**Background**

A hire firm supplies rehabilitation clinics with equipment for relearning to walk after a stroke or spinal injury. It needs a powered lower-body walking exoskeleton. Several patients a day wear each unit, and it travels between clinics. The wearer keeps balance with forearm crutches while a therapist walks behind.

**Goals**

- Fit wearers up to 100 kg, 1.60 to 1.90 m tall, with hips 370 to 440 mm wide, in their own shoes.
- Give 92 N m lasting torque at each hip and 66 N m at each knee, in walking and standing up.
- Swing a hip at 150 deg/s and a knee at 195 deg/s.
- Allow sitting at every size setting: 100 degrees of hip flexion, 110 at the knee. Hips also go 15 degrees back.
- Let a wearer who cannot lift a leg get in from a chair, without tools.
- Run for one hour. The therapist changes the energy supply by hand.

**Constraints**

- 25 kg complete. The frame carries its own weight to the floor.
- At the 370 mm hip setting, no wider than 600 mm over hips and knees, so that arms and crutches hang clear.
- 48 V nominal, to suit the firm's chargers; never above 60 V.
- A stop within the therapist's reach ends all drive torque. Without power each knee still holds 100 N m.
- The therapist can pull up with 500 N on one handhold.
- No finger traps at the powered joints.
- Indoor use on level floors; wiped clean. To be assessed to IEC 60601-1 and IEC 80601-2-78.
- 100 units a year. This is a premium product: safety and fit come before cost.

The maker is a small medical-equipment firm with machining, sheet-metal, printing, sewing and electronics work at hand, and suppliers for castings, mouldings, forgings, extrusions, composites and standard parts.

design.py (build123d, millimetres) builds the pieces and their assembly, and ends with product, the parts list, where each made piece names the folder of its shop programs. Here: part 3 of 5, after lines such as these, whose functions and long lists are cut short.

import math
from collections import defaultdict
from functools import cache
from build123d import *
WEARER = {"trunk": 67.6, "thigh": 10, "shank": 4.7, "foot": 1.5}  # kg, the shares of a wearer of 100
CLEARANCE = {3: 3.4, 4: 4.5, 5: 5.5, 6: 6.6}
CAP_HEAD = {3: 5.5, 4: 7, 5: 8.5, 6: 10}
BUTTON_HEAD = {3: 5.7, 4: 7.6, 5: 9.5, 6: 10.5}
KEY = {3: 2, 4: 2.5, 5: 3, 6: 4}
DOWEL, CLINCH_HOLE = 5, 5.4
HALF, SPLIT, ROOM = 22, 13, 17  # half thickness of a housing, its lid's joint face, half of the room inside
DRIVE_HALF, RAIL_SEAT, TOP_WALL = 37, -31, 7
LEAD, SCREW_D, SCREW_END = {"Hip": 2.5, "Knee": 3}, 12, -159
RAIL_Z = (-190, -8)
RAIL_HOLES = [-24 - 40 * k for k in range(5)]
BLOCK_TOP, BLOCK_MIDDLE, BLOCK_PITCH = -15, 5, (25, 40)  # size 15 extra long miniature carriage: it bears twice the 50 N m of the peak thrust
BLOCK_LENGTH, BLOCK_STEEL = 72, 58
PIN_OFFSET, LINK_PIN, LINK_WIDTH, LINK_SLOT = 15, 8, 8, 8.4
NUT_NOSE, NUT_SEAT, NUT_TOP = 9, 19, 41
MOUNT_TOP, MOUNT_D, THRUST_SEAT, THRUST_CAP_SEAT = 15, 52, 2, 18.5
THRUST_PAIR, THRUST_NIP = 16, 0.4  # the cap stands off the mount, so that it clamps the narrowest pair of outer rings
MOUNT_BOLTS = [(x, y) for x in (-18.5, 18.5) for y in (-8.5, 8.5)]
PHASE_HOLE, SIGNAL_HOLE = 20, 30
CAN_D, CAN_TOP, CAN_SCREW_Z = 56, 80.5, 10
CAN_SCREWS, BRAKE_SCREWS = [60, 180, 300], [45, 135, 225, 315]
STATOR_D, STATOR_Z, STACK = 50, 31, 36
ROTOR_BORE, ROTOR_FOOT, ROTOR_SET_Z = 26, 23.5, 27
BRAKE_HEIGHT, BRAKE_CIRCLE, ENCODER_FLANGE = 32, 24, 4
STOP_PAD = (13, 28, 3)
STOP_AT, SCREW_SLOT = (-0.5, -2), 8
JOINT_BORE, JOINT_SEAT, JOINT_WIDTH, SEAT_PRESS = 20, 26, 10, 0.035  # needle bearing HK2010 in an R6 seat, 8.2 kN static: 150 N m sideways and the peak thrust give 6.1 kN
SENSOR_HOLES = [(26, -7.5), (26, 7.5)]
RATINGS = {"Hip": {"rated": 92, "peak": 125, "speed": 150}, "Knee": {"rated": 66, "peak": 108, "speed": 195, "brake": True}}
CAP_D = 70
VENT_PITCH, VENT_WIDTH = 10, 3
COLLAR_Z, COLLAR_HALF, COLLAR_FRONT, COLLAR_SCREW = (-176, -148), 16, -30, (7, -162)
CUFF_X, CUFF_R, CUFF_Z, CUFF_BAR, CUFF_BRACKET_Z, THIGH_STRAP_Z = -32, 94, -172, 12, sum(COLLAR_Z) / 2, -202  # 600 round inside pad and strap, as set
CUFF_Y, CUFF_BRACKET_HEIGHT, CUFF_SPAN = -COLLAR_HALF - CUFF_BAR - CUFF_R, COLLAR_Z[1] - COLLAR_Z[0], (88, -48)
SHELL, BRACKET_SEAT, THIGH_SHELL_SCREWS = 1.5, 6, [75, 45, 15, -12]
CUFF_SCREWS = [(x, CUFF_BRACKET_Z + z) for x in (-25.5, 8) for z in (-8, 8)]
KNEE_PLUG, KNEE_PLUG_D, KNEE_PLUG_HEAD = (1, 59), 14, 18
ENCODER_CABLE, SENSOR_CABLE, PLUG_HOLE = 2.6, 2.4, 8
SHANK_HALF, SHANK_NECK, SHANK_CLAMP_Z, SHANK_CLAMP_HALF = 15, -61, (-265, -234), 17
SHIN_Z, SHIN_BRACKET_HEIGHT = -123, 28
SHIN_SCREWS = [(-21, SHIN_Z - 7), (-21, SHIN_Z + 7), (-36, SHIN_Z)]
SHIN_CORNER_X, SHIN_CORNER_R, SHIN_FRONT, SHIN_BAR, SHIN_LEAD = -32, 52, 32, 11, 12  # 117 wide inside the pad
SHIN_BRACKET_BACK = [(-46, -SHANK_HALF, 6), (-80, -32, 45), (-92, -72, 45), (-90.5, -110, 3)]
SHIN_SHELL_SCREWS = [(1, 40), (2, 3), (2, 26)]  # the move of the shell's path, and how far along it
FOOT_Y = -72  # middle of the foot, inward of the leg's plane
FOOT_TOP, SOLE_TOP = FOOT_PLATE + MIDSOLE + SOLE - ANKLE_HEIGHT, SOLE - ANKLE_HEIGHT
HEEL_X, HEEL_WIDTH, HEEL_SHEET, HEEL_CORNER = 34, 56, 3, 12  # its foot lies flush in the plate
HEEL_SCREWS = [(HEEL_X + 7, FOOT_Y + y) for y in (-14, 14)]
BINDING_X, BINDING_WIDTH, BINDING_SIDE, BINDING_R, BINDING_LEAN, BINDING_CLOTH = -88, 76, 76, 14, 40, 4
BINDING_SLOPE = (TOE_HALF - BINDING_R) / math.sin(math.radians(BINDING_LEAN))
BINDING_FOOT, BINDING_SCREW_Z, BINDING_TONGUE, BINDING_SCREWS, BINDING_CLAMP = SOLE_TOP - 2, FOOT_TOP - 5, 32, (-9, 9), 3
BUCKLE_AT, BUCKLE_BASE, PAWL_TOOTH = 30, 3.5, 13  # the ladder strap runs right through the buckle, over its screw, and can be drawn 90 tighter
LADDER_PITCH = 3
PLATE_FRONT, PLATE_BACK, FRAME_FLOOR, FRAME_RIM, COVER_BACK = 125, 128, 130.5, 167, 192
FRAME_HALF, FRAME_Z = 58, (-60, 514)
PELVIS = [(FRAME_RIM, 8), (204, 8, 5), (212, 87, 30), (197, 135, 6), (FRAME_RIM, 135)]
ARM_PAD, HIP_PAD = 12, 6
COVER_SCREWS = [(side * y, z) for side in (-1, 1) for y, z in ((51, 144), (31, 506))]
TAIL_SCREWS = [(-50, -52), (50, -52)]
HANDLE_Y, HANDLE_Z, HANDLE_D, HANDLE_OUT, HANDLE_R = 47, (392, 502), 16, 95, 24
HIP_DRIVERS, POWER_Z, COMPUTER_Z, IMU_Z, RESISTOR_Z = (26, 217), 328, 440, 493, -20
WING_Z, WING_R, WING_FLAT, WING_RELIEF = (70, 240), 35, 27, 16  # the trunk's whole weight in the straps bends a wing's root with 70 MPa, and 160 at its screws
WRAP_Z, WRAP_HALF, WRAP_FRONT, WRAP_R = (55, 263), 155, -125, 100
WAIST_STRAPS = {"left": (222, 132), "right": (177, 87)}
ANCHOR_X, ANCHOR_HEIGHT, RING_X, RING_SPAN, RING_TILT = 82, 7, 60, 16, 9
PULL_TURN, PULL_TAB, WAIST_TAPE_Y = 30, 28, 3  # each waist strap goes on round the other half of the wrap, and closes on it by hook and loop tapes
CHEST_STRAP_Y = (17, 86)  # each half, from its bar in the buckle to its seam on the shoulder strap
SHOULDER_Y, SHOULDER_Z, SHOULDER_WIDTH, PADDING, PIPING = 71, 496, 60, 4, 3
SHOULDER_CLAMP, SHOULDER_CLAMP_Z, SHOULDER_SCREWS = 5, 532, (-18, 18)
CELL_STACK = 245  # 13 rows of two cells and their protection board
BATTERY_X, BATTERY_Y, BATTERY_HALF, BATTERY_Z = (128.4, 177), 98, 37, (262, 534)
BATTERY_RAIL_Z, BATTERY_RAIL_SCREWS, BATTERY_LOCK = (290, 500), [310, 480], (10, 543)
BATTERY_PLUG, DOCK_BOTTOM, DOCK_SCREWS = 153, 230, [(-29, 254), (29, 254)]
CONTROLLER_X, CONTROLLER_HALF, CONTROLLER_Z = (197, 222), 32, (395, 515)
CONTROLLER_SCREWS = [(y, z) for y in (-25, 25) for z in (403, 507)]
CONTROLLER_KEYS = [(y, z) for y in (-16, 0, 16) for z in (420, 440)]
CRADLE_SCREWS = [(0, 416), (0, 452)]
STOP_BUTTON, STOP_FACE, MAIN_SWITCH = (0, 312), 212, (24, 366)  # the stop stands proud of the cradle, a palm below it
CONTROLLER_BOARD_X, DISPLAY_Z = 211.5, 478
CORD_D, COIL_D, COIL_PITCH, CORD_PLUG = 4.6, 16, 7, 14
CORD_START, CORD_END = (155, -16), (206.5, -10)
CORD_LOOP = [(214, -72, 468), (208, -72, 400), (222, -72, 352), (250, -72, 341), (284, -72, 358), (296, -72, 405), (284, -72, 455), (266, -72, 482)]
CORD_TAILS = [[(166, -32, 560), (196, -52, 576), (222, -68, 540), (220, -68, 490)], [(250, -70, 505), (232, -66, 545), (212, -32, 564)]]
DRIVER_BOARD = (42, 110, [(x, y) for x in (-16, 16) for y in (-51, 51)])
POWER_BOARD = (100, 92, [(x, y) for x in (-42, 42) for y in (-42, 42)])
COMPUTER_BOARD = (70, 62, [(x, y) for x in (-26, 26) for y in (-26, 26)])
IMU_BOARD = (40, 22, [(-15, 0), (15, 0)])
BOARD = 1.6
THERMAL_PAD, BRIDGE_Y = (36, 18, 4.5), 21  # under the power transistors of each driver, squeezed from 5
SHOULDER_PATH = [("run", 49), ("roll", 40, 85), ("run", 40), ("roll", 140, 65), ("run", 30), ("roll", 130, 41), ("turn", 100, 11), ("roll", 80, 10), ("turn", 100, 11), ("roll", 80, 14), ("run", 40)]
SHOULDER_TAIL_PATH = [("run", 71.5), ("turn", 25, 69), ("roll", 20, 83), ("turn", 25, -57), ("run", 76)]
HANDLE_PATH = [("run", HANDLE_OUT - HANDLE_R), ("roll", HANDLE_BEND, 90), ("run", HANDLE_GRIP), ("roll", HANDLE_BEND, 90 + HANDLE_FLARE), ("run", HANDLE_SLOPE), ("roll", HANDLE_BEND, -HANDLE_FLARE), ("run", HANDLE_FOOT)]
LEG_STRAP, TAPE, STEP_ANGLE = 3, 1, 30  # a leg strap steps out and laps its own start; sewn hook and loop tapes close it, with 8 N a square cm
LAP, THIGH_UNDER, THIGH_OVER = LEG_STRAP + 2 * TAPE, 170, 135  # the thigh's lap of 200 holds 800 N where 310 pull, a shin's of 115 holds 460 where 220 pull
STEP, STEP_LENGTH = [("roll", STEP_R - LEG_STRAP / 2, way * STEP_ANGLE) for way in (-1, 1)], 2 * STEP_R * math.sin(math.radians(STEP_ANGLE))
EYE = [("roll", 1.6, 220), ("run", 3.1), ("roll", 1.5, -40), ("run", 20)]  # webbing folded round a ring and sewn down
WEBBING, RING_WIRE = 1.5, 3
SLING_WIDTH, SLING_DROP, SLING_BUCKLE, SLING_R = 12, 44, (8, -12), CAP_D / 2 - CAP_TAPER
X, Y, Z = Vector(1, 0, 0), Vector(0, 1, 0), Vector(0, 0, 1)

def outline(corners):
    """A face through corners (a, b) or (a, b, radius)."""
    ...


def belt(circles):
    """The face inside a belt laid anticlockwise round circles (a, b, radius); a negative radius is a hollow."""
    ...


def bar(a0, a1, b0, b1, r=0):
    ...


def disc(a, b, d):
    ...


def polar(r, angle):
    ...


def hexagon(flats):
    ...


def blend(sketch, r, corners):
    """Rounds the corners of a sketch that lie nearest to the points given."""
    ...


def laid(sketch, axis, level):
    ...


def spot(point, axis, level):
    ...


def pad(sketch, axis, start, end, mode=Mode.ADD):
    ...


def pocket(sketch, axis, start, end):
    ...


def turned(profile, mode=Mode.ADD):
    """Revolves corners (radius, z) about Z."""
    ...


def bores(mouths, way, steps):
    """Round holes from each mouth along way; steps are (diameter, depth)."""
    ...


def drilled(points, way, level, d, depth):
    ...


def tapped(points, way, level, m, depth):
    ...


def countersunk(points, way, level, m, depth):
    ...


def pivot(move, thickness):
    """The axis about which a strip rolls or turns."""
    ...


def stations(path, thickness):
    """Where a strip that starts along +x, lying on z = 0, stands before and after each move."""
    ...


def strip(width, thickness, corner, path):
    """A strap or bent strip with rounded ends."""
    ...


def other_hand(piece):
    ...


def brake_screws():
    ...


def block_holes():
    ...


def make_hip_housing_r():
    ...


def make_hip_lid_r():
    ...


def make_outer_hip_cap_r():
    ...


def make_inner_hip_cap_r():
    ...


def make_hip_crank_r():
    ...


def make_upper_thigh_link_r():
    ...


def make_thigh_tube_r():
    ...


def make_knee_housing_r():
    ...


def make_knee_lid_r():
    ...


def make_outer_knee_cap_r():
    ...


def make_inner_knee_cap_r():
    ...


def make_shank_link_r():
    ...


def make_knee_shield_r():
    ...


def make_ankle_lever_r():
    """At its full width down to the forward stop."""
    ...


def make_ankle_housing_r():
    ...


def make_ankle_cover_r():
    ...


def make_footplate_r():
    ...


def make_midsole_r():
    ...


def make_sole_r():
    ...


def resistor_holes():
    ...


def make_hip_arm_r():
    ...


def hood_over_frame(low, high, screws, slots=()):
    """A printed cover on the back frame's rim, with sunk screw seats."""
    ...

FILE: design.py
def make_electronics_cover():
    with BuildPart() as cover:
        add(hood_over_frame(PELVIS[-1][1] + 1, FRAME_Z[1], COVER_SCREWS[::2], COVER_SCREWS[1::2]))
        loft([laid(disc(*STOP_BUTTON, d), X, x) for d, x in ((46, COVER_BACK), (34, STOP_FACE))])
        loft([laid(disc(*STOP_BUTTON, d), X, x - 2.5) for d, x in ((42, COVER_BACK), (30, STOP_FACE))], mode=Mode.SUBTRACT)
        drilled([STOP_BUTTON], -X, STOP_FACE, 16.2, 3)
        drilled([MAIN_SWITCH], X, FRAME_RIM, 12.2, 30)
        for point in CRADLE_SCREWS:
            pad(disc(*point, 8), X, COVER_BACK - 9, COVER_BACK - 1)
        drilled(CRADLE_SCREWS, -X, COVER_BACK, 2.3, 9)
        vents = [laid(bar(y - 16, y + 16, z - 1.5, z + 1.5, 1.4), X, COVER_BACK) for y in (-24, 24) for z in range(180, 260, VENT_PITCH)]
        extrude(vents, amount=3, dir=-X, mode=Mode.SUBTRACT)
    return cover.part


def make_tail_cover():
    with BuildPart() as cover:
        add(hood_over_frame(FRAME_Z[0], PELVIS[0][1] - 1, TAIL_SCREWS))
        vents = [laid(bar(-30, 30, z - 1.5, z + 1.5, 1.4), X, COVER_BACK) for z in range(-42, -5, VENT_PITCH)]  # over the brake resistor
        extrude(vents, amount=3, dir=-X, mode=Mode.SUBTRACT)
    return cover.part


def wire(d, path):
    """A bent rod that starts along +x with its middle on the origin."""
    for move, place in zip(path, stations(path, d)):
        section = Pos(0, 0, -d / 2) * place * (Plane.YZ * disc(0, d / 2, d))
        if move[0] == "run":
            extrude(section, amount=move[1])
        else:
            revolve(section, pivot(move, d).located(Pos(0, 0, -d / 2) * place), abs(move[2]))


def make_therapist_handle():
    with BuildPart() as handle:
        wire(HANDLE_D, HANDLE_PATH)
        tapped([(0, 0), (0, HANDLE_Z[1] - HANDLE_Z[0])], X, 0, 6, 18)
    return handle.part


def welded_ring(corners):
    with BuildPart() as ring:
        loop = laid(outline(corners), Y, 0).wire()
        sweep(Plane(loop @ 0, z_dir=loop % 0) * disc(0, 0, RING_WIRE), loop)
    return ring.part


def make_strap_ring():
    return welded_ring([(-21.5, 0, 2.4), (21.5, 0, 2.4), (21.5, RING_SPAN, 4), (-21.5, RING_SPAN, 4)])


def make_pull_ring():
    return welded_ring([(-21.5, 0, 2.4), (21.5, 0, 2.4), (21.5, 34, 21), (-21.5, 34, 21)])


def make_ring_anchor():
    """Lies on the back plate's wing, which closes the groove round the ring's bar."""
    with BuildPart() as anchor:
        along, rise = polar(RING_SPAN, RING_TILT)
        bar_x = RING_X - RING_SPAN / 2 + along - ANCHOR_X
        pad(belt([(0, 0, 7), (bar_x - 1.5, 15.5, 3), (bar_x - 1.5, -15.5, 3)]), Z, 0, ANCHOR_HEIGHT)
        pocket(bar(bar_x - 1.7, bar_x + 1.7, -20, 20), Z, 0, round(RING_RISE + rise + RING_WIRE / 2 - PLATE_BACK + PLATE_FRONT + 0.1, 1))
        drilled([(0, 0)], Z, 0, CLEARANCE[4], ANCHOR_HEIGHT)
    return anchor.part


def make_battery_case():
    with BuildPart() as case:
        (front, back), (bottom, top), half = BATTERY_X, BATTERY_Z, BATTERY_HALF
        pad(outline([(front, -half, 2), (back, -half, 5), (back, half, 5), (front, half, 2)]), Z, bottom, top)
        lock_y, lock_z = BATTERY_LOCK
        pad(bar(-lock_y - 8, lock_y + 8, top - 6, lock_z + 8, 5), X, PLATE_BACK, front + 4)
        pocket(bar(front + 6.5, back - 2.3, 2.3 - half, half - 2.3, 2.7), Z, bottom, top - 3)
        pocket(rail_sketch(0.3), Z, bottom, BATTERY_RAIL_Z[1] + 2)
        for y in (-24, 24):
            pocket(bar(y - 10, y + 10, bottom + 6, top - 8, 3), X, front, front + 4.3)
        drilled([(-lock_y, lock_z), (lock_y, lock_z)], X, PLATE_BACK, 5, 5)  # a pack fits either side
        drilled(battery_screws(), -X, back, 3.2, 3)
    return case.part


def battery_screws():
    return [(y, BATTERY_Z[0] + 7) for y in (-27, 27)]


def make_battery_base():
    with BuildPart() as base:
        (front, back), bottom, half = BATTERY_X, BATTERY_Z[0], BATTERY_HALF
        pad(bar(front + 6.7, back - 2.3, 2.5 - half, half - 2.5, 2.7), Z, bottom, bottom + 3)
        for y, _ in battery_screws():
            pad(bar(front + 9, back - 2.3, y - 4, y + 4), Z, bottom, BATTERY_Z[1] - 3 - CELL_STACK)  # the cells stand on these
        pocket(bar(BATTERY_PLUG - 4.1, BATTERY_PLUG + 4.1, -8.1, 8.1), Z, bottom, bottom + 3)
        drilled(battery_screws(), -X, back, 2.3, 12)
    return base.part


def rail_sketch(play):
    side = [(PLATE_BACK - play, 6 + play), (PLATE_BACK + 2.5 - play, 6 + play), (PLATE_BACK + 2.5 - play, 10 + play), (PLATE_BACK + 5 + play, 10 + play)]
    return outline(side + [(x, -y) for x, y in reversed(side)])


def make_battery_rail():
    with BuildPart() as rail:
        pad(rail_sketch(0), Z, *BATTERY_RAIL_Z)
        drilled([(0, z) for z in BATTERY_RAIL_SCREWS], X, PLATE_BACK, 4, 5)
    return rail.part


def make_battery_dock_r():
    with BuildPart() as dock:
        back, top, half = BATTERY_X[1], BATTERY_Z[0], BATTERY_HALF
        pad(outline([(-half, DOCK_BOTTOM), (half - 20, DOCK_BOTTOM, 6), (half, top - 12, 6), (half, top), (-half, top)]), X, PLATE_BACK, back)
        pad(outline([(PLATE_BACK, -half), (back, -half, 5), (back, half, 5), (PLATE_BACK, half)]), Z, DOCK_BOTTOM, top, Mode.INTERSECT)
        pocket(outline([(-half, DOCK_BOTTOM + 2.5), (half - 21, DOCK_BOTTOM + 2.5), (half - 13, DOCK_BOTTOM + 11), (half - 13, top - 9), (-half + 13, top - 9), (-half + 13, top - 13), (-half, top - 13)]), X, PLATE_BACK, back - 4)
        pocket(bar(BATTERY_PLUG - 4.1, BATTERY_PLUG + 4.1, -8.1, 8.1), Z, top - 10, top)
        drilled(DOCK_SCREWS, X, PLATE_BACK, 2.3, 10)
    return dock.part


def make_controller_case():
    with BuildPart() as case:
        (base, face), (bottom, top), half = CONTROLLER_X, CONTROLLER_Z, CONTROLLER_HALF
        pad(bar(-half, half, bottom, top, 9), X, base + 4, face)
        fillet(case.edges().group_by(Axis.X)[-1], 3)
        pocket(bar(2 - half, half - 2, bottom + 2, top - 2, 7), X, base, face - 2)
        for point in CONTROLLER_SCREWS:
            pad(disc(*point, 6.6), X, CONTROLLER_BOARD_X + BOARD, face - 1)
        drilled(CONTROLLER_SCREWS, X, base, 2.3, face - 1.5 - base)
        pocket(bar(-19, 19, DISPLAY_Z - 12, DISPLAY_Z + 12, 2), X, base, face)
        drilled(CONTROLLER_KEYS, X, base, 11, 30)
        drilled([CORD_END], -Z, top, 9, 3)
    return case.part


def make_controller_back():
    with BuildPart() as back:
        base, half = CONTROLLER_X[0], CONTROLLER_HALF
        pad(bar(-half, half, *CONTROLLER_Z, 9), X, base, base + 4)
        pocket(bar(2 - half, half - 2, CONTROLLER_Z[0] + 2, CONTROLLER_Z[1] - 2, 7), X, base + 2, base + 4)
        for point in CONTROLLER_SCREWS:
            pad(disc(*point, 8.6), X, base, CONTROLLER_BOARD_X)
        drilled(CONTROLLER_SCREWS, X, base, 3.2, 20)
        drilled(CONTROLLER_SCREWS, X, base, 6, CONTROLLER_BOARD_X - 2 - base)
    return back.part


def make_key_plate():
    with BuildPart() as keys:
        inside = CONTROLLER_X[1] - 2
        pad(bar(-26, 26, 409, 457, 3), X, inside - 0.8, inside)
        for y, z in CONTROLLER_KEYS:  # each key stands on a springy tongue
            pocket(bar(y - 6.8, y + 6.8, z - 6.8, z + 11) - bar(y - 6, y + 6, z - 6, z + 12), X, inside - 0.8, inside)
            pad(disc(y, z, 10), X, inside - 1.4, inside + 3.5)
        fillet(keys.edges().group_by(Axis.X)[-1], 1)
    return keys.part


def make_controller_cradle():
    with BuildPart() as cradle:
        (base, face), bottom, half = CONTROLLER_X, CONTROLLER_Z[0], CONTROLLER_HALF
        pad(outline([(COVER_BACK, bottom - 3), (face + 2.5, bottom - 3, 3), (face + 2.5, bottom + 22, 4), (base + 5, bottom + 36, 10), (base + 5, bottom + 70, 4), (COVER_BACK, bottom + 72)]), Y, -half - 2.5, half + 2.5)
        pocket(bar(base - 0.2, face + 0.2, -half - 0.2, half + 0.2), Z, bottom, bottom + 80)
        pocket(bar(5 - half, half - 5, bottom + 12, bottom + 90, 6), X, face, face + 3)
        drilled(CRADLE_SCREWS, X, COVER_BACK, 3.2, 6)
        drilled(CRADLE_SCREWS, X, COVER_BACK + 2, 6.2, 4)
    return cradle.part


# ---- Straps, pads, shells and bent brackets: width, thickness, corner radius, path
def straight(path, thickness):
    return stations(path, thickness)[-1].position.X


def shin_path(inset, thickness, lead, tail):
    r = SHIN_CORNER_R - inset - thickness
    return [("run", lead), ("roll", r, 90), ("run", SHIN_FRONT), ("roll", r, 90), ("run", tail)]


def sling_tail(offset):
    """From the buckle up to the side of the hip's motor cap."""
    across = SLING_R - SLING_WIDTH / 2 - 10.1 + offset
    slant = math.degrees(math.atan2(across, SLING_DROP))
    return [("run", 14), ("turn", 7, slant), ("run", math.hypot(across, SLING_DROP)), ("turn", 7, 90 - slant), ("roll", 3, -90), ("run", CAP_D / 2 - 3)]


WRAP_SIDE = PLATE_FRONT - WING_R - WRAP_FRONT - WRAP_R
WRAP_CORNERS = [("roll", WRAP_R - PADDING, 90), ("run", WRAP_SIDE), ("roll", WING_R - PADDING, 90)]
RING_RISE = WEBBING + EYE[0][1]
ARCH = [("run", BINDING_SIDE), ("roll", BINDING_R, BINDING_LEAN), ("run", BINDING_SLOPE), ("roll", BINDING_R, 180 - 2 * BINDING_LEAN)]
LADDER_ROOT, LADDER_THICKNESS = 30, 2
LADDER_RISE = BUCKLE_BASE / math.sin(math.radians(ARCH[3][2]))  # it comes down on the buckle's base

STRIPS = {
    "torso_wrap": (WRAP_Z[1] - WRAP_Z[0], PADDING, 22, [("run", WRAP_HALF - WRAP_R - 1), *WRAP_CORNERS, ("run", 2 * (WRAP_HALF - WING_R)), *WRAP_CORNERS[::-1], ("run", WRAP_HALF - WRAP_R - 1)]),
    "waist_strap": (38, WEBBING, 0, [*EYE[::-1], ("run", RING_X - RING_SPAN / 2 - WRAP_FRONT - WRAP_R + 2 * TAPE), ("roll", WRAP_R, -90), ("run", 2 * (WRAP_HALF - WRAP_R)), ("roll", WRAP_R + 2 * TAPE, -PULL_TURN), ("run", PULL_TAB), *EYE]),
    "waist_loop_tape": (38, TAPE, 0, [("run", WRAP_HALF - WRAP_R - WAIST_TAPE_Y), ("roll", WRAP_R, -75)]),
    "waist_hook_tape": (38, TAPE, 0, [("run", WRAP_HALF - WRAP_R - WAIST_TAPE_Y), ("roll", WRAP_R + TAPE, -PULL_TURN)]),
    "shoulder_strap": (SHOULDER_WIDTH, PADDING, 20, SHOULDER_PATH),
    "shoulder_piping": (7, PIPING, 0, [(kind, r + PADDING * (kind == "roll"), angle) for kind, r, angle in SHOULDER_PATH[5:-1]]),
    "shoulder_tail": (25, WEBBING, 0, SHOULDER_TAIL_PATH),
    "chest_strap": (25, WEBBING, 0, [("run", CHEST_STRAP_Y[1] - CHEST_STRAP_Y[0])]),
    "sling_loop": (SLING_WIDTH, WEBBING, 0, [*sling_tail(SLING_BUCKLE[0]), ("roll", SLING_R, -180), *sling_tail(-SLING_BUCKLE[0])[::-1]]),
    "thigh_shell": (112, SHELL, 0, [("roll", CUFF_R - SHELL, CUFF_SPAN[0] - CUFF_SPAN[1])]),
    "thigh_pad": (122, 8, 0, [("roll", CUFF_R - SHELL - 8, CUFF_SPAN[0] - CUFF_SPAN[1] + 8)]),
    "thigh_strap": (50, LEG_STRAP, 0, [("roll", CUFF_R - LAP, THIGH_UNDER), *STEP, ("roll", CUFF_R, 180), ("run", STEP_LENGTH), ("roll", CUFF_R, THIGH_OVER)]),
    "thigh_loop_tape": (50, TAPE, 0, [("roll", CUFF_R - 2 * TAPE, THIGH_UNDER)]),
    "thigh_hook_tape": (50, TAPE, 0, [("roll", CUFF_R - TAPE, THIGH_OVER)]),
    "shin_shell": (136, SHELL, 10, shin_path(0, SHELL, SHIN_LEAD, SHIN_LEAD)),
    "shin_pad": (152, 8, 16, shin_path(SHELL, 8, SHIN_LEAD + 6, SHIN_LEAD + 6)),
    "shin_strap": (50, LEG_STRAP, 20, [*shin_path(-LEG_STRAP, LEG_STRAP, 0, STEP_LENGTH)[1:], ("roll", SHIN_CORNER_R + SHIN_FRONT / 2, 180), *STEP, ("roll", SHIN_CORNER_R + LAP, 90), ("run", SHIN_FRONT)]),
    "shin_loop_tape": (50, TAPE, 0, [("roll", SHIN_CORNER_R + LEG_STRAP, 90), ("run", SHIN_FRONT), ("roll", SHIN_CORNER_R + LEG_STRAP, 60)]),
    "shin_hook_tape": (50, TAPE, 20, [("roll", SHIN_CORNER_R + LEG_STRAP + TAPE, 90), ("run", SHIN_FRONT)]),
    "foot_binding": (BINDING_WIDTH, BINDING_CLOTH, 8, [*ARCH[:3], ("roll", BINDING_R - 3.6, ARCH[3][2]), ("run", 24)]),  # its end slides under the buckle flap
    "buckle_flap": (BINDING_WIDTH, BINDING_CLOTH, 8, ARCH[:3]),
    "ladder_strap": (20, LADDER_THICKNESS, 5, [("run", LADDER_ROOT), ("roll", BINDING_R + BINDING_CLOTH, BINDING_LEAN), ("run", BINDING_SLOPE + LADDER_RISE), ("roll", BINDING_R + BINDING_CLOTH, ARCH[3][2]), ("run", 60)]),
    "heel_cup": (HEEL_WIDTH, HEEL_SHEET, HEEL_CORNER, [("run", 16), ("roll", 6, 90), ("run", 37)]),
}


def strip_holes(name):
    """Screw holes in a strip: (number of the move, length or angle along it, across, diameter)."""
    return {"shoulder_strap": [(0, SHOULDER_CLAMP_Z - SHOULDER_Z, y, 4.5) for y in SHOULDER_SCREWS],
            "torso_wrap": [(4, WRAP_HALF - WING_R + s * (BATTERY_Y + DOCK_SCREWS[0][0]), DOCK_SCREWS[0][1] - sum(WRAP_Z) / 2, 8) for s in (-1, 1)]  # over screw heads and nuts
            + [(run, along, z - sum(WRAP_Z) / 2, 9) for run, along, side in ((2, ANCHOR_X - WRAP_FRONT - WRAP_R, "right"), (6, PLATE_FRONT - WING_R - ANCHOR_X, "left")) for z in WAIST_STRAPS[side]],
            "thigh_shell": [(0, CUFF_SPAN[0] - angle, s * (CUFF_BRACKET_Z - CUFF_Z), 4.5) for angle in THIGH_SHELL_SCREWS for s in (-1, 1)],  # a row for either leg
            "shin_shell": [(*place, 0, 4.5) for place in SHIN_SHELL_SCREWS],
            "foot_binding": [(0, BINDING_SCREW_Z - BINDING_FOOT, x, 4.5) for x in BINDING_SCREWS],
            "buckle_flap": [(0, BINDING_SCREW_Z - BINDING_FOOT, (BINDING_WIDTH - BINDING_TONGUE) / 2 + x, 4.5) for x in BINDING_SCREWS] + [(2, BUCKLE_AT, 0, 4.5)]}.get(name, [])


def strip_notches(name):
    """What is cut out of a strip's first run."""
    half = BINDING_WIDTH / 2
    return {"buckle_flap": [bar(-20, FOOT_TOP - BINDING_FOOT + 1, -2 * half, half - BINDING_TONGUE, 2)]}.get(name, [])


def on_strip(name, move, along):
    """The place that lies a length or an angle into one move of a strip."""
    _, thickness, _, path = STRIPS[name]
    return stations([*path[:move], (*path[move][:-1], along)], thickness)[-1]


def strip_piece(name):
    width, thickness, corner, path = STRIPS[name]
    with BuildPart() as piece:
        strip(width, thickness, corner, path)
        for move, a, b, d in strip_holes(name):
            extrude(on_strip(name, move, a) * Pos(0, 0, -0.1) * disc(0, b, d), amount=thickness + 0.2, mode=Mode.SUBTRACT)
        for notch in strip_notches(name):
            pocket(notch, Z, 0, thickness)
    return piece.part


def make_torso_wrap():
    return strip_piece("torso_wrap")


def make_waist_strap():
    return strip_piece("waist_strap")


def make_shoulder_strap_r():
    return strip_piece("shoulder_strap")


def make_shoulder_piping_r():
    return strip_piece("shoulder_piping")


def make_shoulder_tail_r():
    return strip_piece("shoulder_tail")


def make_shoulder_clamp():
    with BuildPart() as clamp:
        pad(bar(-26, 26, -8, 8, 4), Z, 0, SHOULDER_CLAMP)
        drilled([(y, 0) for y in SHOULDER_SCREWS], -Z, SHOULDER_CLAMP, 4, SHOULDER_CLAMP)
    return clamp.part


def make_chest_strap():
    return strip_piece("chest_strap")


def make_sling_loop():
    return strip_piece("sling_loop")


def bracket_holes(screws, face, level):
    """Clearance holes from a bracket's face on its link, with the heads sunk under the shell."""
    points = [(x, z - level) for x, z in screws]
    drilled(points, Y, face - 26, CAP_HEAD[5] + 1, 26 - BRACKET_SEAT)
    drilled(points, -Y, face, CLEARANCE[5], BRACKET_SEAT + 2)


def make_cuff_bracket():
    """A tapering arm behind the thigh; the hip's peak torque bends it with 120 MPa."""
    with BuildPart() as bracket:
        arm = (disc(CUFF_X, CUFF_Y + 4, 2 * CUFF_R + 15) + bar(-38, 15, -60, -COLLAR_HALF) - disc(CUFF_X, CUFF_Y, 2 * CUFF_R)) & bar(COLLAR_FRONT - 1.5, 100, CUFF_Y - 30, 0)
        pad(blend(arm, 9, [(15, -29)]), Z, -CUFF_BRACKET_HEIGHT / 2, CUFF_BRACKET_HEIGHT / 2)
        bracket_holes(CUFF_SCREWS, -COLLAR_HALF, CUFF_BRACKET_Z)
        for angle in THIGH_SHELL_SCREWS:
            out = Vector(*polar(1, angle))
            bores([Vector(CUFF_X, CUFF_Y) + out * (CUFF_R - 0.1)], out, [(4, 0), (4, 17)])
    return bracket.part


def make_thigh_shell():
    return strip_piece("thigh_shell")


def make_thigh_pad():
    return strip_piece("thigh_pad")


def make_thigh_strap():
    return strip_piece("thigh_strap")


def shin_shell_screws():
    """Where each screw passes the outside of the shin shell, from the bracket's middle plane, and the way to the shin."""
    start = Plane((SHIN_CORNER_X + SHIN_LEAD, -SHANK_HALF - SHIN_BAR, 0), x_dir=-X, z_dir=-Y).location
    places = [Plane(start * on_strip("shin_shell", *place)) for place in SHIN_SHELL_SCREWS]
    return [(place.origin, place.z_dir) for place in places]


def make_shin_bracket():
    """A tapering arm ahead of the shin; the knee's peak torque bends it with 115 MPa."""
    with BuildPart() as bracket:
        front, side, end = SHIN_CORNER_X - SHIN_CORNER_R, -SHANK_HALF - SHIN_BAR, SHIN_BRACKET_BACK[-1][1]
        pad(outline([(-13, -SHANK_HALF), *SHIN_BRACKET_BACK, (front, end), (front, side, SHIN_CORNER_R), (-13, side, 2)]), Z, -SHIN_BRACKET_HEIGHT / 2, SHIN_BRACKET_HEIGHT / 2)
        bracket_holes(SHIN_SCREWS, -SHANK_HALF, SHIN_Z)
        for point, inward in shin_shell_screws():
            bores([point + inward * 0.1], -inward, [(4, 0), (4, 12)])
    return bracket.part


def make_shin_shell():
    return strip_piece("shin_shell")


def make_shin_pad():
    return strip_piece("shin_pad")


def make_shin_strap():
    return strip_piece("shin_strap")


def make_thigh_hook_tape():
    return strip_piece("thigh_hook_tape")


def make_thigh_loop_tape():
    return strip_piece("thigh_loop_tape")


def make_shin_hook_tape():
    return strip_piece("shin_hook_tape")


def make_shin_loop_tape():
    return strip_piece("shin_loop_tape")


def make_waist_hook_tape():
    return strip_piece("waist_hook_tape")


def make_waist_loop_tape():
    return strip_piece("waist_loop_tape")


def make_foot_binding():
    return strip_piece("foot_binding")


def make_buckle_flap_r():
    return strip_piece("buckle_flap")


def make_binding_clamp():
    with BuildPart() as clamp:
        pad(bar(-BINDING_TONGUE / 2, BINDING_TONGUE / 2, -6.5, 6.5, 4), Z, 0, BINDING_CLAMP)
        countersunk([(x, 0) for x in BINDING_SCREWS], -Z, BINDING_CLAMP, 4, BINDING_CLAMP)
    return clamp.part


def make_heel_cup():
    with BuildPart() as cup:
        strip(*STRIPS["heel_cup"])
        countersunk([(x - HEEL_X, y - FOOT_Y) for x, y in HEEL_SCREWS], -Z, HEEL_SHEET, 4, HEEL_SHEET)
    return cup.part


def flat_piece(sketch, thickness):
    with BuildPart() as piece:
        extrude(sketch, amount=thickness)
    return piece.part


def make_back_pad():
    return flat_piece(outline([(-112, WRAP_Z[1] + 4, 25), (112, WRAP_Z[1] + 4, 25), (122, 420, 80), (104, SHOULDER_Z - 3, 25), (-104, SHOULDER_Z - 3, 25), (-122, 420, 80)]), 15)


def make_sacral_pad():
    return flat_piece(outline([(-62, -70, 22), (62, -70, 22), (84, WRAP_Z[0] - 3, 8), (-84, WRAP_Z[0] - 3, 8)]), 15)


def make_hip_pad():
    return flat_piece(belt([(0, 0, 34), (40, -24, 22), (84, -14, 22), (84, 86, 22), (70, 86, 22)]), HIP_PAD)


# ---- Bare circuit boards
def bare_board(sketch, holes, thickness=BOARD):
    with BuildPart() as board:
        extrude(sketch, amount=thickness)
        drilled(holes, Z, 0, 3.2, thickness)
    return board.part


def plain_board(width, length, holes, r=3):
    return bare_board(bar(-width / 2, width / 2, -length / 2, length / 2, r), holes)


def make_motor_driver():
    return plain_board(*DRIVER_BOARD)


def make_power_board():
    return plain_board(*POWER_BOARD)


def make_computer_board():
    return plain_board(*COMPUTER_BOARD)


def make_inertial_board():
    return plain_board(*IMU_BOARD)


def make_keypad_board():
    middle = sum(CONTROLLER_Z) / 2
    return plain_board(58, 114, [(y, z - middle) for y, z in CONTROLLER_SCREWS], 7)


def make_angle_sensor_board():
    return bare_board(bar(-9, 38, -11, 11, 3), SENSOR_HOLES, 1)


# ---- Bought parts
def sleeve(bore, d, length):
    with BuildPart() as ring:
        pad(disc(0, 0, d) - disc(0, 0, bore), Z, 0, length)
    return ring.part


def rod(d, length):
    with BuildPart() as pin:
        turned([(0, 0), (d * 0.42, 0), (d / 2, d * 0.08), (d / 2, length - d * 0.08), (d * 0.42, length), (0, length)])
    return pin.part


def flanged_bush(bore, d, flange, length):
    with BuildPart() as bush:
        turned([(bore / 2 + 0.02, -1), (flange / 2, -1), (flange / 2, 0), (d / 2, 0), (d / 2, length - 1), (bore / 2 + 0.02, length - 1)])
    return bush.part


def standard_screw(name):
    """ISO 4762, 7380, 10642 and 4026 socket screws, and pan-head screws for plastics."""
    kind, size = name.split()
    m, length = map(float, size.lstrip("M").split("x"))
    shank = [(0, -length), (m * 0.38, -length), (m / 2, m * 0.12 - length)]
    with BuildPart() as screw:
        if kind == "ISO4762":
            r, top, key = CAP_HEAD[m] / 2, m, KEY.get(m + 1, 5)
            turned(shank + [(m / 2, 0), (r, 0), (r, 0.9 * m), (r - 0.1 * m, m), (0, m)])
        elif kind == "ISO7380":
            r, top, key = BUTTON_HEAD[m] / 2, 0.55 * m, KEY[m]
            turned(shank + [(m / 2, 0), (r, 0), (r, 0.08 * m), (0.68 * r, top, 0.4 * m), (0, top)])
        elif kind == "ISO10642":
            top, key = 0, KEY[m]
            turned(shank + [(m / 2, -0.62 * m), (1.12 * m, 0), (0, 0)])
        elif kind == "ISO4026":
            top, key = 0, m / 2
            turned(shank + [(m / 2, 0), (0, 0)])
        else:
            top, key = 2.4, 2
            turned([(0, -length), (0.3, -length), (m / 2, 2.3 - length), (m / 2, 0), (2.75, 0), (2.75, top, 1.2), (0, top)])
        pocket(hexagon(key), Z, top - 0.4 * m, top)
    return screw.part


def hexagon_nut(m, flats, height):
    with BuildPart() as nut:
        pad(hexagon(flats) - disc(0, 0, m), Z, 0, height)
    return nut.part


def make_clinch_nut():
    with BuildPart() as nut:
        turned([(2, -0.9), (CLINCH_HOLE / 2, -0.9), (CLINCH_HOLE / 2, 0), (3.95, 0), (3.95, 2), (2, 2)])
    return nut.part


def e_clip(groove, d, thickness):
    return flat_piece(disc(0, 0, d) - disc(0, 0, groove) - bar(0, d, -0.42 * groove, 0.42 * groove), thickness)


def make_locknut():
    with BuildPart() as nut:
        pad(disc(0, 0, 14.4), Z, 0, 1)
        pad(hexagon(16), Z, 1, 5)
        drilled([(0, 0)], Z, 0, 10, 5)
    return nut.part


def make_ball_screw():
    with BuildPart() as screw:
        r = SCREW_D / 2
        turned([(0, SCREW_END), (r - 1, SCREW_END), (r, SCREW_END + 1), (r, -3), (7.2, -3), (7.2, THRUST_SEAT), (5, THRUST_SEAT), (5, 22.8), (4, 22.8), (4, 39.5), (3.5, 40), (0, 40)])
        for start, end in ((3.6, 5), (-5, -3.6)):
            pocket(bar(-4, 4, ROTOR_SET_Z - 3, ROTOR_SET_Z + 3), Y, start, end)
        drilled([(0, ROTOR_SET_Z)], X, -5, 3.01, 10)
    return screw.part


def make_ball_nut():
    with BuildPart() as nut:
        turned([(SCREW_D / 2 + 0.03, NUT_NOSE), (10, NUT_NOSE), (10, NUT_SEAT), (12, NUT_SEAT), (12, NUT_TOP), (SCREW_D / 2 + 0.03, NUT_TOP)])
    return nut.part


def rail_section(play):
    side = [(RAIL_SEAT, 7.5 + play), (RAIL_SEAT + 5.5 + play, 7.5 + play), (RAIL_SEAT + 6.7, 6.3 + 2 * play), (RAIL_SEAT + 7.9 - play, 7.5 + play), (RAIL_SEAT + 10 + play, 7.5 + play)]
    return outline(side + [(x, -y) for x, y in reversed(side)])


def make_guide_rail():
    with BuildPart() as rail:
        pad(rail_section(0), Z, *RAIL_Z)
        drilled([(0, z) for z in RAIL_HOLES], X, RAIL_SEAT, 4, 8)
    return rail.part


def make_guide_block():
    with BuildPart() as block:
        pad(bar(RAIL_SEAT + 4, BLOCK_TOP, -16, 16), Z, BLOCK_MIDDLE - BLOCK_STEEL / 2, BLOCK_MIDDLE + BLOCK_STEEL / 2)
        pad(bar(RAIL_SEAT + 4, BLOCK_TOP - 0.5, -15.5, 15.5), Z, BLOCK_MIDDLE - BLOCK_LENGTH / 2, BLOCK_MIDDLE + BLOCK_LENGTH / 2)
        pocket(rail_section(0.04), Z, -BLOCK_LENGTH, BLOCK_LENGTH)
        drilled(block_holes(), -X, BLOCK_TOP, 3, 4)
    return block.part


def make_needle_cup():
    with BuildPart() as cup:
        lip, r = JOINT_BORE / 2 + 0.3, JOINT_SEAT / 2
        turned([(lip, 0), (r, 0, 0.5), (r, JOINT_WIDTH, 0.5), (lip, JOINT_WIDTH), (lip, JOINT_WIDTH - 0.9), (r - 0.95, JOINT_WIDTH - 0.9), (r - 0.95, 0.9), (lip, 0.9)])
    return cup.part


def make_needles():
    with BuildPart() as needles:
        pad(disc(0, 0, JOINT_SEAT - 2) - disc(0, 0, JOINT_BORE), Z, 1, JOINT_WIDTH - 1)
    return needles.part


def make_stator():
    with BuildPart() as stack:
        pad(disc(0, 0, STATOR_D) - disc(0, 0, 35), Z, STATOR_Z, STATOR_Z + STACK)
        with Locations((0, 0, STATOR_Z + STACK / 2)), PolarLocations(17.5, 18):
            Box(2.4, 1.2, STACK, mode=Mode.SUBTRACT)
    return stack.part


def make_end_winding():
    with BuildPart() as winding:
        turned([(18.8, 0), (23.2, 0), (23.2, 4, 1.2), (18.8, 4, 1.2)])
    return winding.part


def make_rotor():
    with BuildPart() as rotor:
        pad(disc(0, 0, 33.8) - disc(0, 0, ROTOR_BORE), Z, STATOR_Z, STATOR_Z + STACK)
        with Locations((0, 0, STATOR_Z + STACK / 2)), PolarLocations(16.9, 20):
            Box(4, 0.5, STACK, mode=Mode.SUBTRACT)
    return rotor.part


def make_brake_body():
    with BuildPart() as brake:
        posts = brake_screws()
        for low, high in ((0, 3), (8, BRAKE_HEIGHT)):
            pad(disc(0, 0, 56) - disc(0, 0, 17), Z, low, high)
        pocket(disc(0, 0, 60) - disc(0, 0, 54.5), Z, 11, 11.4)
        for post in posts:
            pad(disc(*post, 5.5), Z, 3, 8)
        drilled(posts, Z, 0, 3.2, BRAKE_HEIGHT)
    return brake.part


def make_brake_disc():
    with BuildPart() as brake:
        turned([(0, 3.15), (20, 3.15), (20, 7.85), (7, 7.85), (7, 13), (0, 13)])
        pocket(disc(0, 0, 8.02) & bar(-5, 5, -5, 3.22), Z, 0, 13)
    return brake.part


def make_encoder_body():
    with BuildPart() as encoder:
        turned([(6.3, 0), (27.5, 0), (27.5, ENCODER_FLANGE), (14, ENCODER_FLANGE), (14, 8.5, 1), (0, 8.5), (0, 6.8), (6.3, 6.8)])
        drilled(brake_screws(), Z, 0, 3.2, ENCODER_FLANGE)
    return encoder.part


def make_encoder_hub():
    with BuildPart() as hub:
        turned([(4.02, 0.6), (6, 0.6), (6, 6.5), (0, 6.5), (0, 5), (4.02, 5)])
    return hub.part


def make_thermal_pad():
    return flat_piece(bar(-THERMAL_PAD[0] / 2, THERMAL_PAD[0] / 2, -THERMAL_PAD[1] / 2, THERMAL_PAD[1] / 2), THERMAL_PAD[2])


def make_cell_block():
    with BuildPart() as block:
        middle, top = BATTERY_X[0] + 26.4, BATTERY_Z[1] - 3
        for x in (-9.5, 9.5):
            for row in range(13):
                pad(disc(middle + x, top - 9.4 - 18.5 * row, 18.2), Y, -32.5, 32.5)
        for start, end in ((-34.4, -31), (31, 34.4)):  # cell holders with their welded strips
            pad(bar(middle - 19.6, middle + 19.6, start, end, 1.6), Z, top - CELL_STACK + 3, top)
    return block.part


def make_protection_board():
    with BuildPart() as board:
        middle, bottom = BATTERY_X[0] + 26.4, BATTERY_Z[1] - 3 - CELL_STACK
        pad(bar(middle - 19, middle + 19, -34, 34, 3), Z, bottom, bottom + 3)
    return board.part


def make_battery_plug():
    with BuildPart() as plug:
        pad(bar(-4, 4, -8, 8), Z, 0, 8)
        drilled([(0, -3.6), (0, 3.6)], Z, 0, 3.6, 7)
    return plug.part


def make_dock_socket():
    with BuildPart() as socket:
        pad(bar(-4, 4, -8, 8), Z, -10, 0)
        for y in (-3.6, 3.6):
            pad(disc(0, y, 3.5), Z, 0, 6.5)
    return socket.part


def make_thumb_screw():
    with BuildPart() as screw:
        turned([(0, -10), (2, -10), (2, 0), (4, 0), (4, 5), (8, 5), (8, 9.5, 0.6), (0, 9.5)])
    return screw.part


def cable_gland(bore):
    with BuildPart() as gland:
        turned([(bore / 2, -8), (8, -8), (8, 5), (9.5, 5), (9.5, 20, 4), (bore / 2, 20)])
        pad(hexagon(19) - disc(0, 0, 15), Z, 0, 3.5)
    return gland.part


def grommet(bore, hole, wall):
    with BuildPart() as ring:
        r = hole / 2
        turned([(bore / 2, -wall - 1), (r + 1, -wall - 1), (r + 1, -wall), (r, -wall), (r, 0), (r + 2, 0), (r + 2, 2, 1), (bore / 2, 2)])
    return ring.part


def make_inspection_plug():
    with BuildPart() as plug:
        r, head = KNEE_PLUG_D / 2 + 0.1, KNEE_PLUG_HEAD / 2
        turned([(0, 0), (r - 1, 0), (r - 1, -5), (r - 0.5, -5), (r, -3.5), (r, 0), (head, 0), (head, 1.5, 1.2), (0, 1.5)])
    return plug.part


def make_lead_clip():
    with BuildPart() as clip:
        pad(bar(-5, 5, -6, 6, 1.5), Z, 0, 1)
        pad(bar(-2.5, 2.5, 0, 4.5, 1) - disc(0, 1 + SENSOR_CABLE / 2, SENSOR_CABLE + 0.02) - bar(-0.4, 0.4, 2, 5), X, -2, 2)
    return clip.part


def make_brake_resistor():
    with BuildPart() as resistor:
        pad(bar(-25, 25, -14.5, 14.5, 2), Z, 0, 2.5)
        pad(bar(-7, 7, 1, 16, 3), X, -25, 25)
        drilled([(y, z - RESISTOR_Z) for y, z in resistor_holes()], Z, 0, 3.3, 3)
    return resistor.part


def make_stop_button():
    with BuildPart() as button:
        turned([(0, -20), (8, -20), (8, 0), (10.5, 0), (10.5, 4), (6, 4), (6, 9), (14.5, 9), (14.5, 17, 5), (0, 17)])
    return button.part


def make_main_switch():
    with BuildPart() as switch:
        turned([(0, -18), (6, -18), (6, 0), (7.5, 0), (7, 2), (4.5, 2), (4.5, 3.5, 0.5), (0, 3.5)])
    return switch.part


def make_display():
    return flat_piece(bar(-21, 21, -15, 15), CONTROLLER_X[1] - 2 - CONTROLLER_BOARD_X - BOARD)


def webbing_bar(s):
    """The slot and the window by which a half of the chest buckle takes its strap."""
    pocket(bar(s * 15, s * 25, -12.6, 12.6), Z, 0, WEBBING)
    pocket(bar(s * CHEST_STRAP_Y[0], s * 21, -12.6, 12.6), Z, -3, 6)


def make_chest_buckle():
    with BuildPart() as buckle:
        pad(outline([(-24, -16, 3), (9, -16), (9, 16), (-24, 16, 3)]), Z, -3, 6)
        pocket(bar(-13, 9, -13.7, 13.7), Z, -1.2, 4.2)
        for s in (-1, 1):
            pocket(bar(-12, 0, s * 11, s * 20, 2), Z, -3, 6)
        webbing_bar(-1)
    return buckle.part


def make_chest_buckle_plug():
    with BuildPart() as plug:
        pad(outline([(9, -16), (24, -16, 3), (24, 16, 3), (9, 16)]), Z, -3, 6)
        pad(bar(-10, 9, -3, 3), Z, -1, 4)
        for s in (-1, 1):
            pad(outline([(9, s * 11), (9, s * 13.5), (0, s * 13.5), (0, s * 15.5), (-11, s * 13, 1), (-11, s * 11)]), Z, -1, 4)
        webbing_bar(1)
    return plug.part


def make_ladder_lock():
    with BuildPart() as lock:
        pad(outline([(-17, -16, 3), (17, -16, 8), (17, 16, 8), (-17, 16, 3)]), Z, -3, 4)
        pocket(bar(-18, 18, -12.6, 12.6), Z, 0, WEBBING)
        for x in (-10, -2, 6):
            pocket(bar(x - 2, x + 2, -12.6, 12.6), Z, -3, 4)
    return lock.part


def make_sling_buckle():
    with BuildPart() as buckle:
        side = [(0, 15.5, 3), (-22, 15.5), (-32, 12, 12), (-42, 15.5), (-56, 15.5, 3)]
        pad(outline(side + [(c[0], -c[1], *c[2:]) for c in reversed(side)]), Z, -1, 7)
        pocket(bar(-12, 0, -12.6, 12.6), Z, 0, WEBBING)
        pocket(bar(-9, -4, -12.6, 12.6), Z, 0, 7)
        pocket(bar(-56, -16, -13.5, 13.5), Z, 0.4, 5.6)
    return buckle.part


def make_ratchet_buckle():
    """The ladder strap passes between the base and the pawl."""
    with BuildPart() as buckle:
        crest, pawl = BUCKLE_BASE + LADDER_THICKNESS, (PAWL_TOOTH + 1) * LADDER_PITCH - BUCKLE_AT - 1
        pad(outline([(-18, 0), (18, 0), (16, 15, 5), (-8, 17, 8), (-30, 23, 1), (-31, 20, 1), (-16, 13)]), Y, -13, 13)
        pocket(bar(-20, 20, -10.2, 10.2), Z, BUCKLE_BASE, 12)
        pad(outline([(pawl, crest - 0.8), (pawl + 2, 13), (pawl - 2, 13), (pawl - 2, crest)]), Y, -6.5, 6.5)
        drilled([(0, 0)], Z, 0, 4, BUCKLE_BASE)
        pocket(disc(-2, 0, 14), Z, BUCKLE_BASE, 23)
    return buckle.part


def make_ladder_strap():
    with BuildPart() as ladder:
        path = STRIPS["ladder_strap"][3]
        strip(*STRIPS["ladder_strap"])
        tooth = laid(outline([(0, -0.1), (LADDER_PITCH - 0.4, -0.1), (LADDER_PITCH - 0.4, 0.9)]), Y, 0)
        notches = [on_strip("ladder_strap", move, along) * tooth for move in (2, 4) for along in range(0, int(path[move][1]) - 2, LADDER_PITCH)]
        step = math.degrees(LADDER_PITCH / (path[3][1] + LADDER_THICKNESS))
        notches += [on_strip("ladder_strap", 3, step * (k + 0.5)) * Pos(-LADDER_PITCH / 2, 0, 0) * tooth for k in range(int(path[3][2] / step))]
        for notch in notches:
            extrude(notch, amount=7, both=True, mode=Mode.SUBTRACT)
    return ladder.part


def make_cord_socket():
    with BuildPart() as socket:
        turned([(0, -8), (4.48, -8), (4.48, 0), (6.5, 0), (6.5, 2, 0.5), (3, 2), (3, -5), (0, -5)])
    return socket.part


def make_cord_plug():
    with BuildPart() as plug:
        turned([(0, -4.5), (3, -4.5), (3, 2), (4.8, 2), (4.8, 9), (3.2, CORD_PLUG), (CORD_D / 2, CORD_PLUG), (CORD_D / 2, CORD_PLUG - 6), (0, CORD_PLUG - 6)])
    return plug.part


def make_coiled_cord():
    """A spiral cord that hangs in a loop, with a straight tail at each end."""
    hang = Edge.make_spline(CORD_LOOP)
    turns = round(hang.length / COIL_PITCH)
    coil = []
    for k in range(6 * turns + 1):
        along, (a, b) = k / (6 * turns), polar((COIL_D - CORD_D) / 2 + 1, 60 * k)
        coil.append(hang.position_at(along) + Y * a + Y.cross(hang.tangent_at(along)) * b)
    start, end = Vector(*CORD_START, FRAME_Z[1] + CORD_PLUG), Vector(*CORD_END, CONTROLLER_Z[1] + CORD_PLUG)
    spiral = Edge.make_spline(coil)
    tails = [Edge.make_spline([start + Z, *CORD_TAILS[0], coil[0]], [Z, spiral.tangent_at(0)]), Edge.make_spline([coil[-1], *CORD_TAILS[1], end + Z], [spiral.tangent_at(1), -Z])]
    path = Wire([Edge.make_line(start - Z * 6, start + Z), tails[0], *(spiral.trim(k / turns, (k + 1) / turns) for k in range(turns)), tails[1], Edge.make_line(end + Z, end - Z * 6)])
    with BuildPart() as cord:
        sweep(Pos(start - Z * 6) * disc(0, 0, CORD_D), path)
    return cord.part


# ---- Left-hand pieces
def make_hip_arm_l():
    return other_hand(make_hip_arm_r())


def make_battery_dock_l():
    return other_hand(make_battery_dock_r())


def make_hip_housing_l():
    return other_hand(make_hip_housing_r())


def make_hip_lid_l():
    return other_hand(make_hip_lid_r())


def make_outer_hip_cap_l():
    return other_hand(make_outer_hip_cap_r())


def make_inner_hip_cap_l():
    return other_hand(make_inner_hip_cap_r())


def make_hip_crank_l():
    return other_hand(make_hip_crank_r())


def make_upper_thigh_link_l():
    return other_hand(make_upper_thigh_link_r())


def make_thigh_tube_l():
    return other_hand(make_thigh_tube_r())


def make_knee_housing_l():
    return other_hand(make_knee_housing_r())


def make_knee_lid_l():
    return other_hand(make_knee_lid_r())


def make_outer_knee_cap_l():
    return other_hand(make_outer_knee_cap_r())


def make_inner_knee_cap_l():
    return other_hand(make_inner_knee_cap_r())


def make_shank_link_l():
    return other_hand(make_shank_link_r())


def make_knee_shield_l():
    return other_hand(make_knee_shield_r())


def make_ankle_lever_l():
    return other_hand(make_ankle_lever_r())


def make_ankle_housing_l():
    return other_hand(make_ankle_housing_r())


def make_ankle_cover_l():
    return other_hand(make_ankle_cover_r())


def make_footplate_l():
    return other_hand(make_footplate_r())


def make_midsole_l():
    return other_hand(make_midsole_r())


def make_sole_l():
    return other_hand(make_sole_r())


def make_buckle_flap_l():
    return other_hand(make_buckle_flap_r())


def make_shoulder_strap_l():
    return other_hand(make_shoulder_strap_r())


def make_shoulder_piping_l():
    return other_hand(make_shoulder_piping_r())


def make_shoulder_tail_l():
    return other_hand(make_shoulder_tail_r())


# ---- Where each copy stands, what it moves with, and when it goes in
PLACES, BODIES = defaultdict(list), defaultdict(list, torso=[])
JOINS, JOINTS, STOPS, LOOPS, COUPLES, FOLLOWERS, LIMBS, DRIVES, CARRIED, SPRINGS, HARNESSES, ORDER = ([] for _ in range(12))


class Frame:
    """Sizes of one link, read with y turned round on the left side."""

    def __init__(self, place, side=1, toward=1):
        self.place, self.side, self.toward = place, side, toward

    def own(self, v):
        x, y, z = v
        return Vector(x * self.toward, y * self.side, z)

    def at(self, point=(0, 0, 0), up=None, along=None):
        if up is None:
            return self.place * Pos(self.own(point)) * Rot(0, 0, 90 - 90 * self.toward)
        return self.place * Plane(self.own(point), x_dir=self.own(along) if along else None, z_dir=self.own(up)).location

    def flat(self, middle, thickness):
        """The place of a flat piece that is sketched in (x, z) and serves both sides."""
        return self.at(middle) * Rot(90, 0, 0) * Pos(0, 0, -thickness / 2)

    def point(self, *point):
        return [round(v, 4) for v in self.at(point).position]

    def way(self, v):
        return [round(c, 6) for c in self.at(v).position - self.place.position]

    def moved(self, point, lean=0, toward=1):
        return Frame(self.place * Pos(self.own(point)) * Rot(0, lean, 0), self.side, toward)


class Bench:
    """The steps of one sub-assembly."""

    def __init__(self, name=None):
        self.name, self.steps = name, [] if name else ORDER

    def step(self, names, frame, way, travel=60):
        step = {"put": list(names)}
        if isinstance(way, list):
            step["path"] = [frame.way(move) for move in way]
        elif isinstance(way, str):
            step["in_place"] = way
        elif way is not None:
            step.update({"from": frame.way(way), "travel": travel})
        self.steps.append(step)

    def put(self, piece, body, frame, way=None, at=None, travel=60, **joins):
        places = at if isinstance(at, list) else [frame.at() if at is None else at]
        names = [copy(piece, body, place, **joins) for place in places]
        self.step(names, frame, way, travel)
        return names if isinstance(at, list) else names[0]

    def screws(self, piece, body, frame, points, out, level, travel=40, **joins):
        return self.put(piece, body, frame, out, [frame.at(spot(p, out, level), out) for p in points], travel, **joins)

    def bearing(self, size, body, turning, frame, way, at, tight_in=(), tight_on=()):
        rings = [copy(f"Bearing {size} outer ring", body, at, press=tight_in), copy(f"Bearing {size} inner ring", turning, at, press=tight_on)]
        self.step(rings, frame, way, 90)
        return rings[0]

    def take(self, other, frame, way=None, travel=100):
        self.steps.append({"group": other.name, "steps": other.steps})
        self.step(["@" + other.name], frame, way, travel)

    def swung(self, frame, axis, angle):
        """What was put last reaches its place by a turn about the frame's origin."""
        self.steps[-1]["turn"] = {"at": frame.point(0, 0, 0), "axis": frame.way(axis * frame.side), "angle": angle}


def copy(piece, body, place, **joins):
    PLACES[piece].append(place)
    name = f"{piece}-{len(PLACES[piece])}"
    BODIES[body].append(name)
    for how, others in joins.items():
        JOINS.extend([name, other, how] for other in ([others] if isinstance(others, str) else others))
    return name


def joint(name, kind, on, moves, frame, at, axis, travel=None, **more):
    """A hinge's axis is turned round on the left, so that both legs count their angles alike."""
    way = frame.way(axis * (frame.side * frame.toward if kind == "hinge" else 1))
    JOINTS.append({"name": name, "type": kind, "on": on, "moves": moves, "at": frame.point(*at), "axis": way, **({"range": list(travel)} if travel else {}), **more})


def carry(share, on, frame, at):
    CARRIED.append({"on": on, "at": frame.point(*at), "payload_kg": WEARER[share]})

def fit_joint_bearing(bench, seat, body, output, frame, out):
    """The cup is pressed in flush with the outside, and its inner end carries the thrust washer."""
    place = frame.at(out * HALF, -out)
    bench.step([copy("Needle bearing cup", body, place, press=seat), copy("Needle bearing needles", output, place)], frame, -out)
    bench.put("Thrust washer", body, frame, -out, frame.at(out * SPLIT, -out))


def fit_drive(bench, name, hand, kind, body, output, frame, cartridge, crank_pin, link_length, stop):
    """Puts rail, ball screw, link and motor into an open housing. crank_pin is in the housing's sizes."""
    slide, rotor, c = f"{name} carriage", f"{name} rotor", cartridge
    foot = (frame.place.inverse() * c.place).position
    reach = (crank_pin[0] - foot.X) * c.toward - PIN_OFFSET
    drop = math.sqrt(link_length ** 2 - reach ** 2)
    nut = c.moved((0, 0, crank_pin[1] + drop - foot.Z), toward=c.toward)
    parts = {"housing": (housing := bench.put(f"{kind} housing {hand}", body, frame))}
    fit_joint_bearing(bench, housing, body, output, frame, -Y)
    bench.put("Stop pad", body, c, Y, c.at((*STOP_AT, stop - foot.Z)), glue=housing)
    bench.put("Nut buffer", body, c, Y, c.at(Z * (-TOP_WALL - STOP_PAD[2]), Z, X * (c.side * c.toward)), glue=housing)

    link = Bench(f"{name} link")
    eyes = [(PIN_OFFSET, 0), (PIN_OFFSET + reach, -drop)]
    bare = link.put(f"{kind} drive link", link.name, nut, at=nut.at((PIN_OFFSET, 0, 0), Y, (reach, 0, -drop)))
    link.screws("Link bush", link.name, nut, eyes, Y, -LINK_WIDTH / 2, press=bare)
    axis = Bench(f"{name} slide")
    axis.step([copy("Guide rail", body, c.at()), copy("Guide block", slide, nut.at())], c, None)
    carriage = axis.put("Nut carriage", slide, nut, X)
    axis.screws("Cap screw M3x8", slide, nut, block_holes(), X, -10.5)
    screw, ball_nut = copy(f"{kind} ball screw", rotor, c.at()), copy(f"{kind} ball nut", slide, nut.at())
    axis.step([screw, ball_nut], c, Z, 180)
    axis.take(link, c, X, 60)
    axis.screws("Carriage pin", slide, nut, eyes[:1], Y, 0, press=carriage)
    bench.take(axis, c, Y, 60)
    bench.screws("Countersunk screw M4x12", body, c, [(0, z) for z in RAIL_HOLES], -X, -DRIVE_HALF)

    mount = bench.put("Motor mount", body, c, Z)
    for z in (THRUST_SEAT, THRUST_SEAT + 8):
        bench.bearing(7000, body, rotor, c, Z, c.at(Z * z))
    bench.put("Thrust cap", body, c, Z)
    bench.put("Phase sleeve", body, c, Z, c.at((PHASE_HOLE, 0, -TOP_WALL)), glue=mount)
    bench.put("Signal sleeve", body, c, Z, c.at((SIGNAL_HOLE, 0, -TOP_WALL)), glue=housing)
    bench.put("Locknut", rotor, c, Z, c.at(Z * (THRUST_SEAT + THRUST_PAIR)))
    bench.screws("Cap screw M4x25", body, c, MOUNT_BOLTS, Z, THRUST_CAP_SEAT)
    shaft = bench.put(f"{kind} rotor shaft", rotor, c, Z)
    bench.screws("Coupling pin", rotor, c, [(0, ROTOR_SET_Z)], -X, 12, press=shaft)
    for out in (Y, -Y):
        bench.screws("Set screw M4x10", rotor, c, [(0, ROTOR_SET_Z)], out, 13.6 * out.Y)
    magnets = bench.put("Motor rotor", rotor, c, Z, travel=100, glue=shaft)
    top_bearing = bench.bearing(688, body, rotor, c, Z, c.at(Z * 73), tight_on=shaft)
    can = Bench(f"{name} stator")
    parts["can"] = can.put("Motor can", body, c, glue=top_bearing)
    stator = copy("Motor stator", body, c.at(), glue=parts["can"])
    parts["winding"] = copy("Motor winding", body, c.at(Z * STATOR_Z, -Z))
    can.step([stator, parts["winding"], copy("Motor winding", body, c.at(Z * (STATOR_Z + STACK)))], c, -Z, 80)
    bench.take(can, c, Z, 130)
    for angle in CAN_SCREWS:
        out = Vector(*polar(1, angle))
        bench.put("Button screw M3x8", body, c, out, c.at(out * (CAN_D / 2) + Z * CAN_SCREW_Z, out))
    top = CAN_TOP
    if kind == "Knee":
        parts["brake"] = copy("Brake body", body, c.at(Z * top))
        bench.step([parts["brake"], copy("Brake disc", rotor, c.at(Z * top))], c, Z)
        top += BRAKE_HEIGHT
    parts["encoder"] = copy("Motor encoder", body, c.at(Z * top))
    bench.step([parts["encoder"], copy("Encoder hub", rotor, c.at(Z * top), glue=shaft)], c, Z)
    parts["last"] = bench.screws("Cap screw M3x40" if kind == "Knee" else "Button screw M3x8", body, c, brake_screws(), Z, top + ENCODER_FLANGE)[0]

    joint(slide, "slide", body, slide, nut, (0, 0, 0), Z)
    joint(link.name, "hinge", slide, link.name, nut, (PIN_OFFSET, 0, 0), Y)
    joint(rotor, "hinge", body, rotor, c, (0, 0, 0), Z * (c.side * c.toward))
    LOOPS.append({"between": [link.name, output], "at": frame.point(*spot(crank_pin, Y, 0)), "axis": [0, 1, 0]})
    COUPLES.append({"follows": rotor, "drive": slide, "ratio": -360 / LEAD[kind], "between": [screw, ball_nut], "unit": True})
    DRIVES.append({"joint": name, "by": [stator, magnets], **RATINGS[kind]})
    return parts
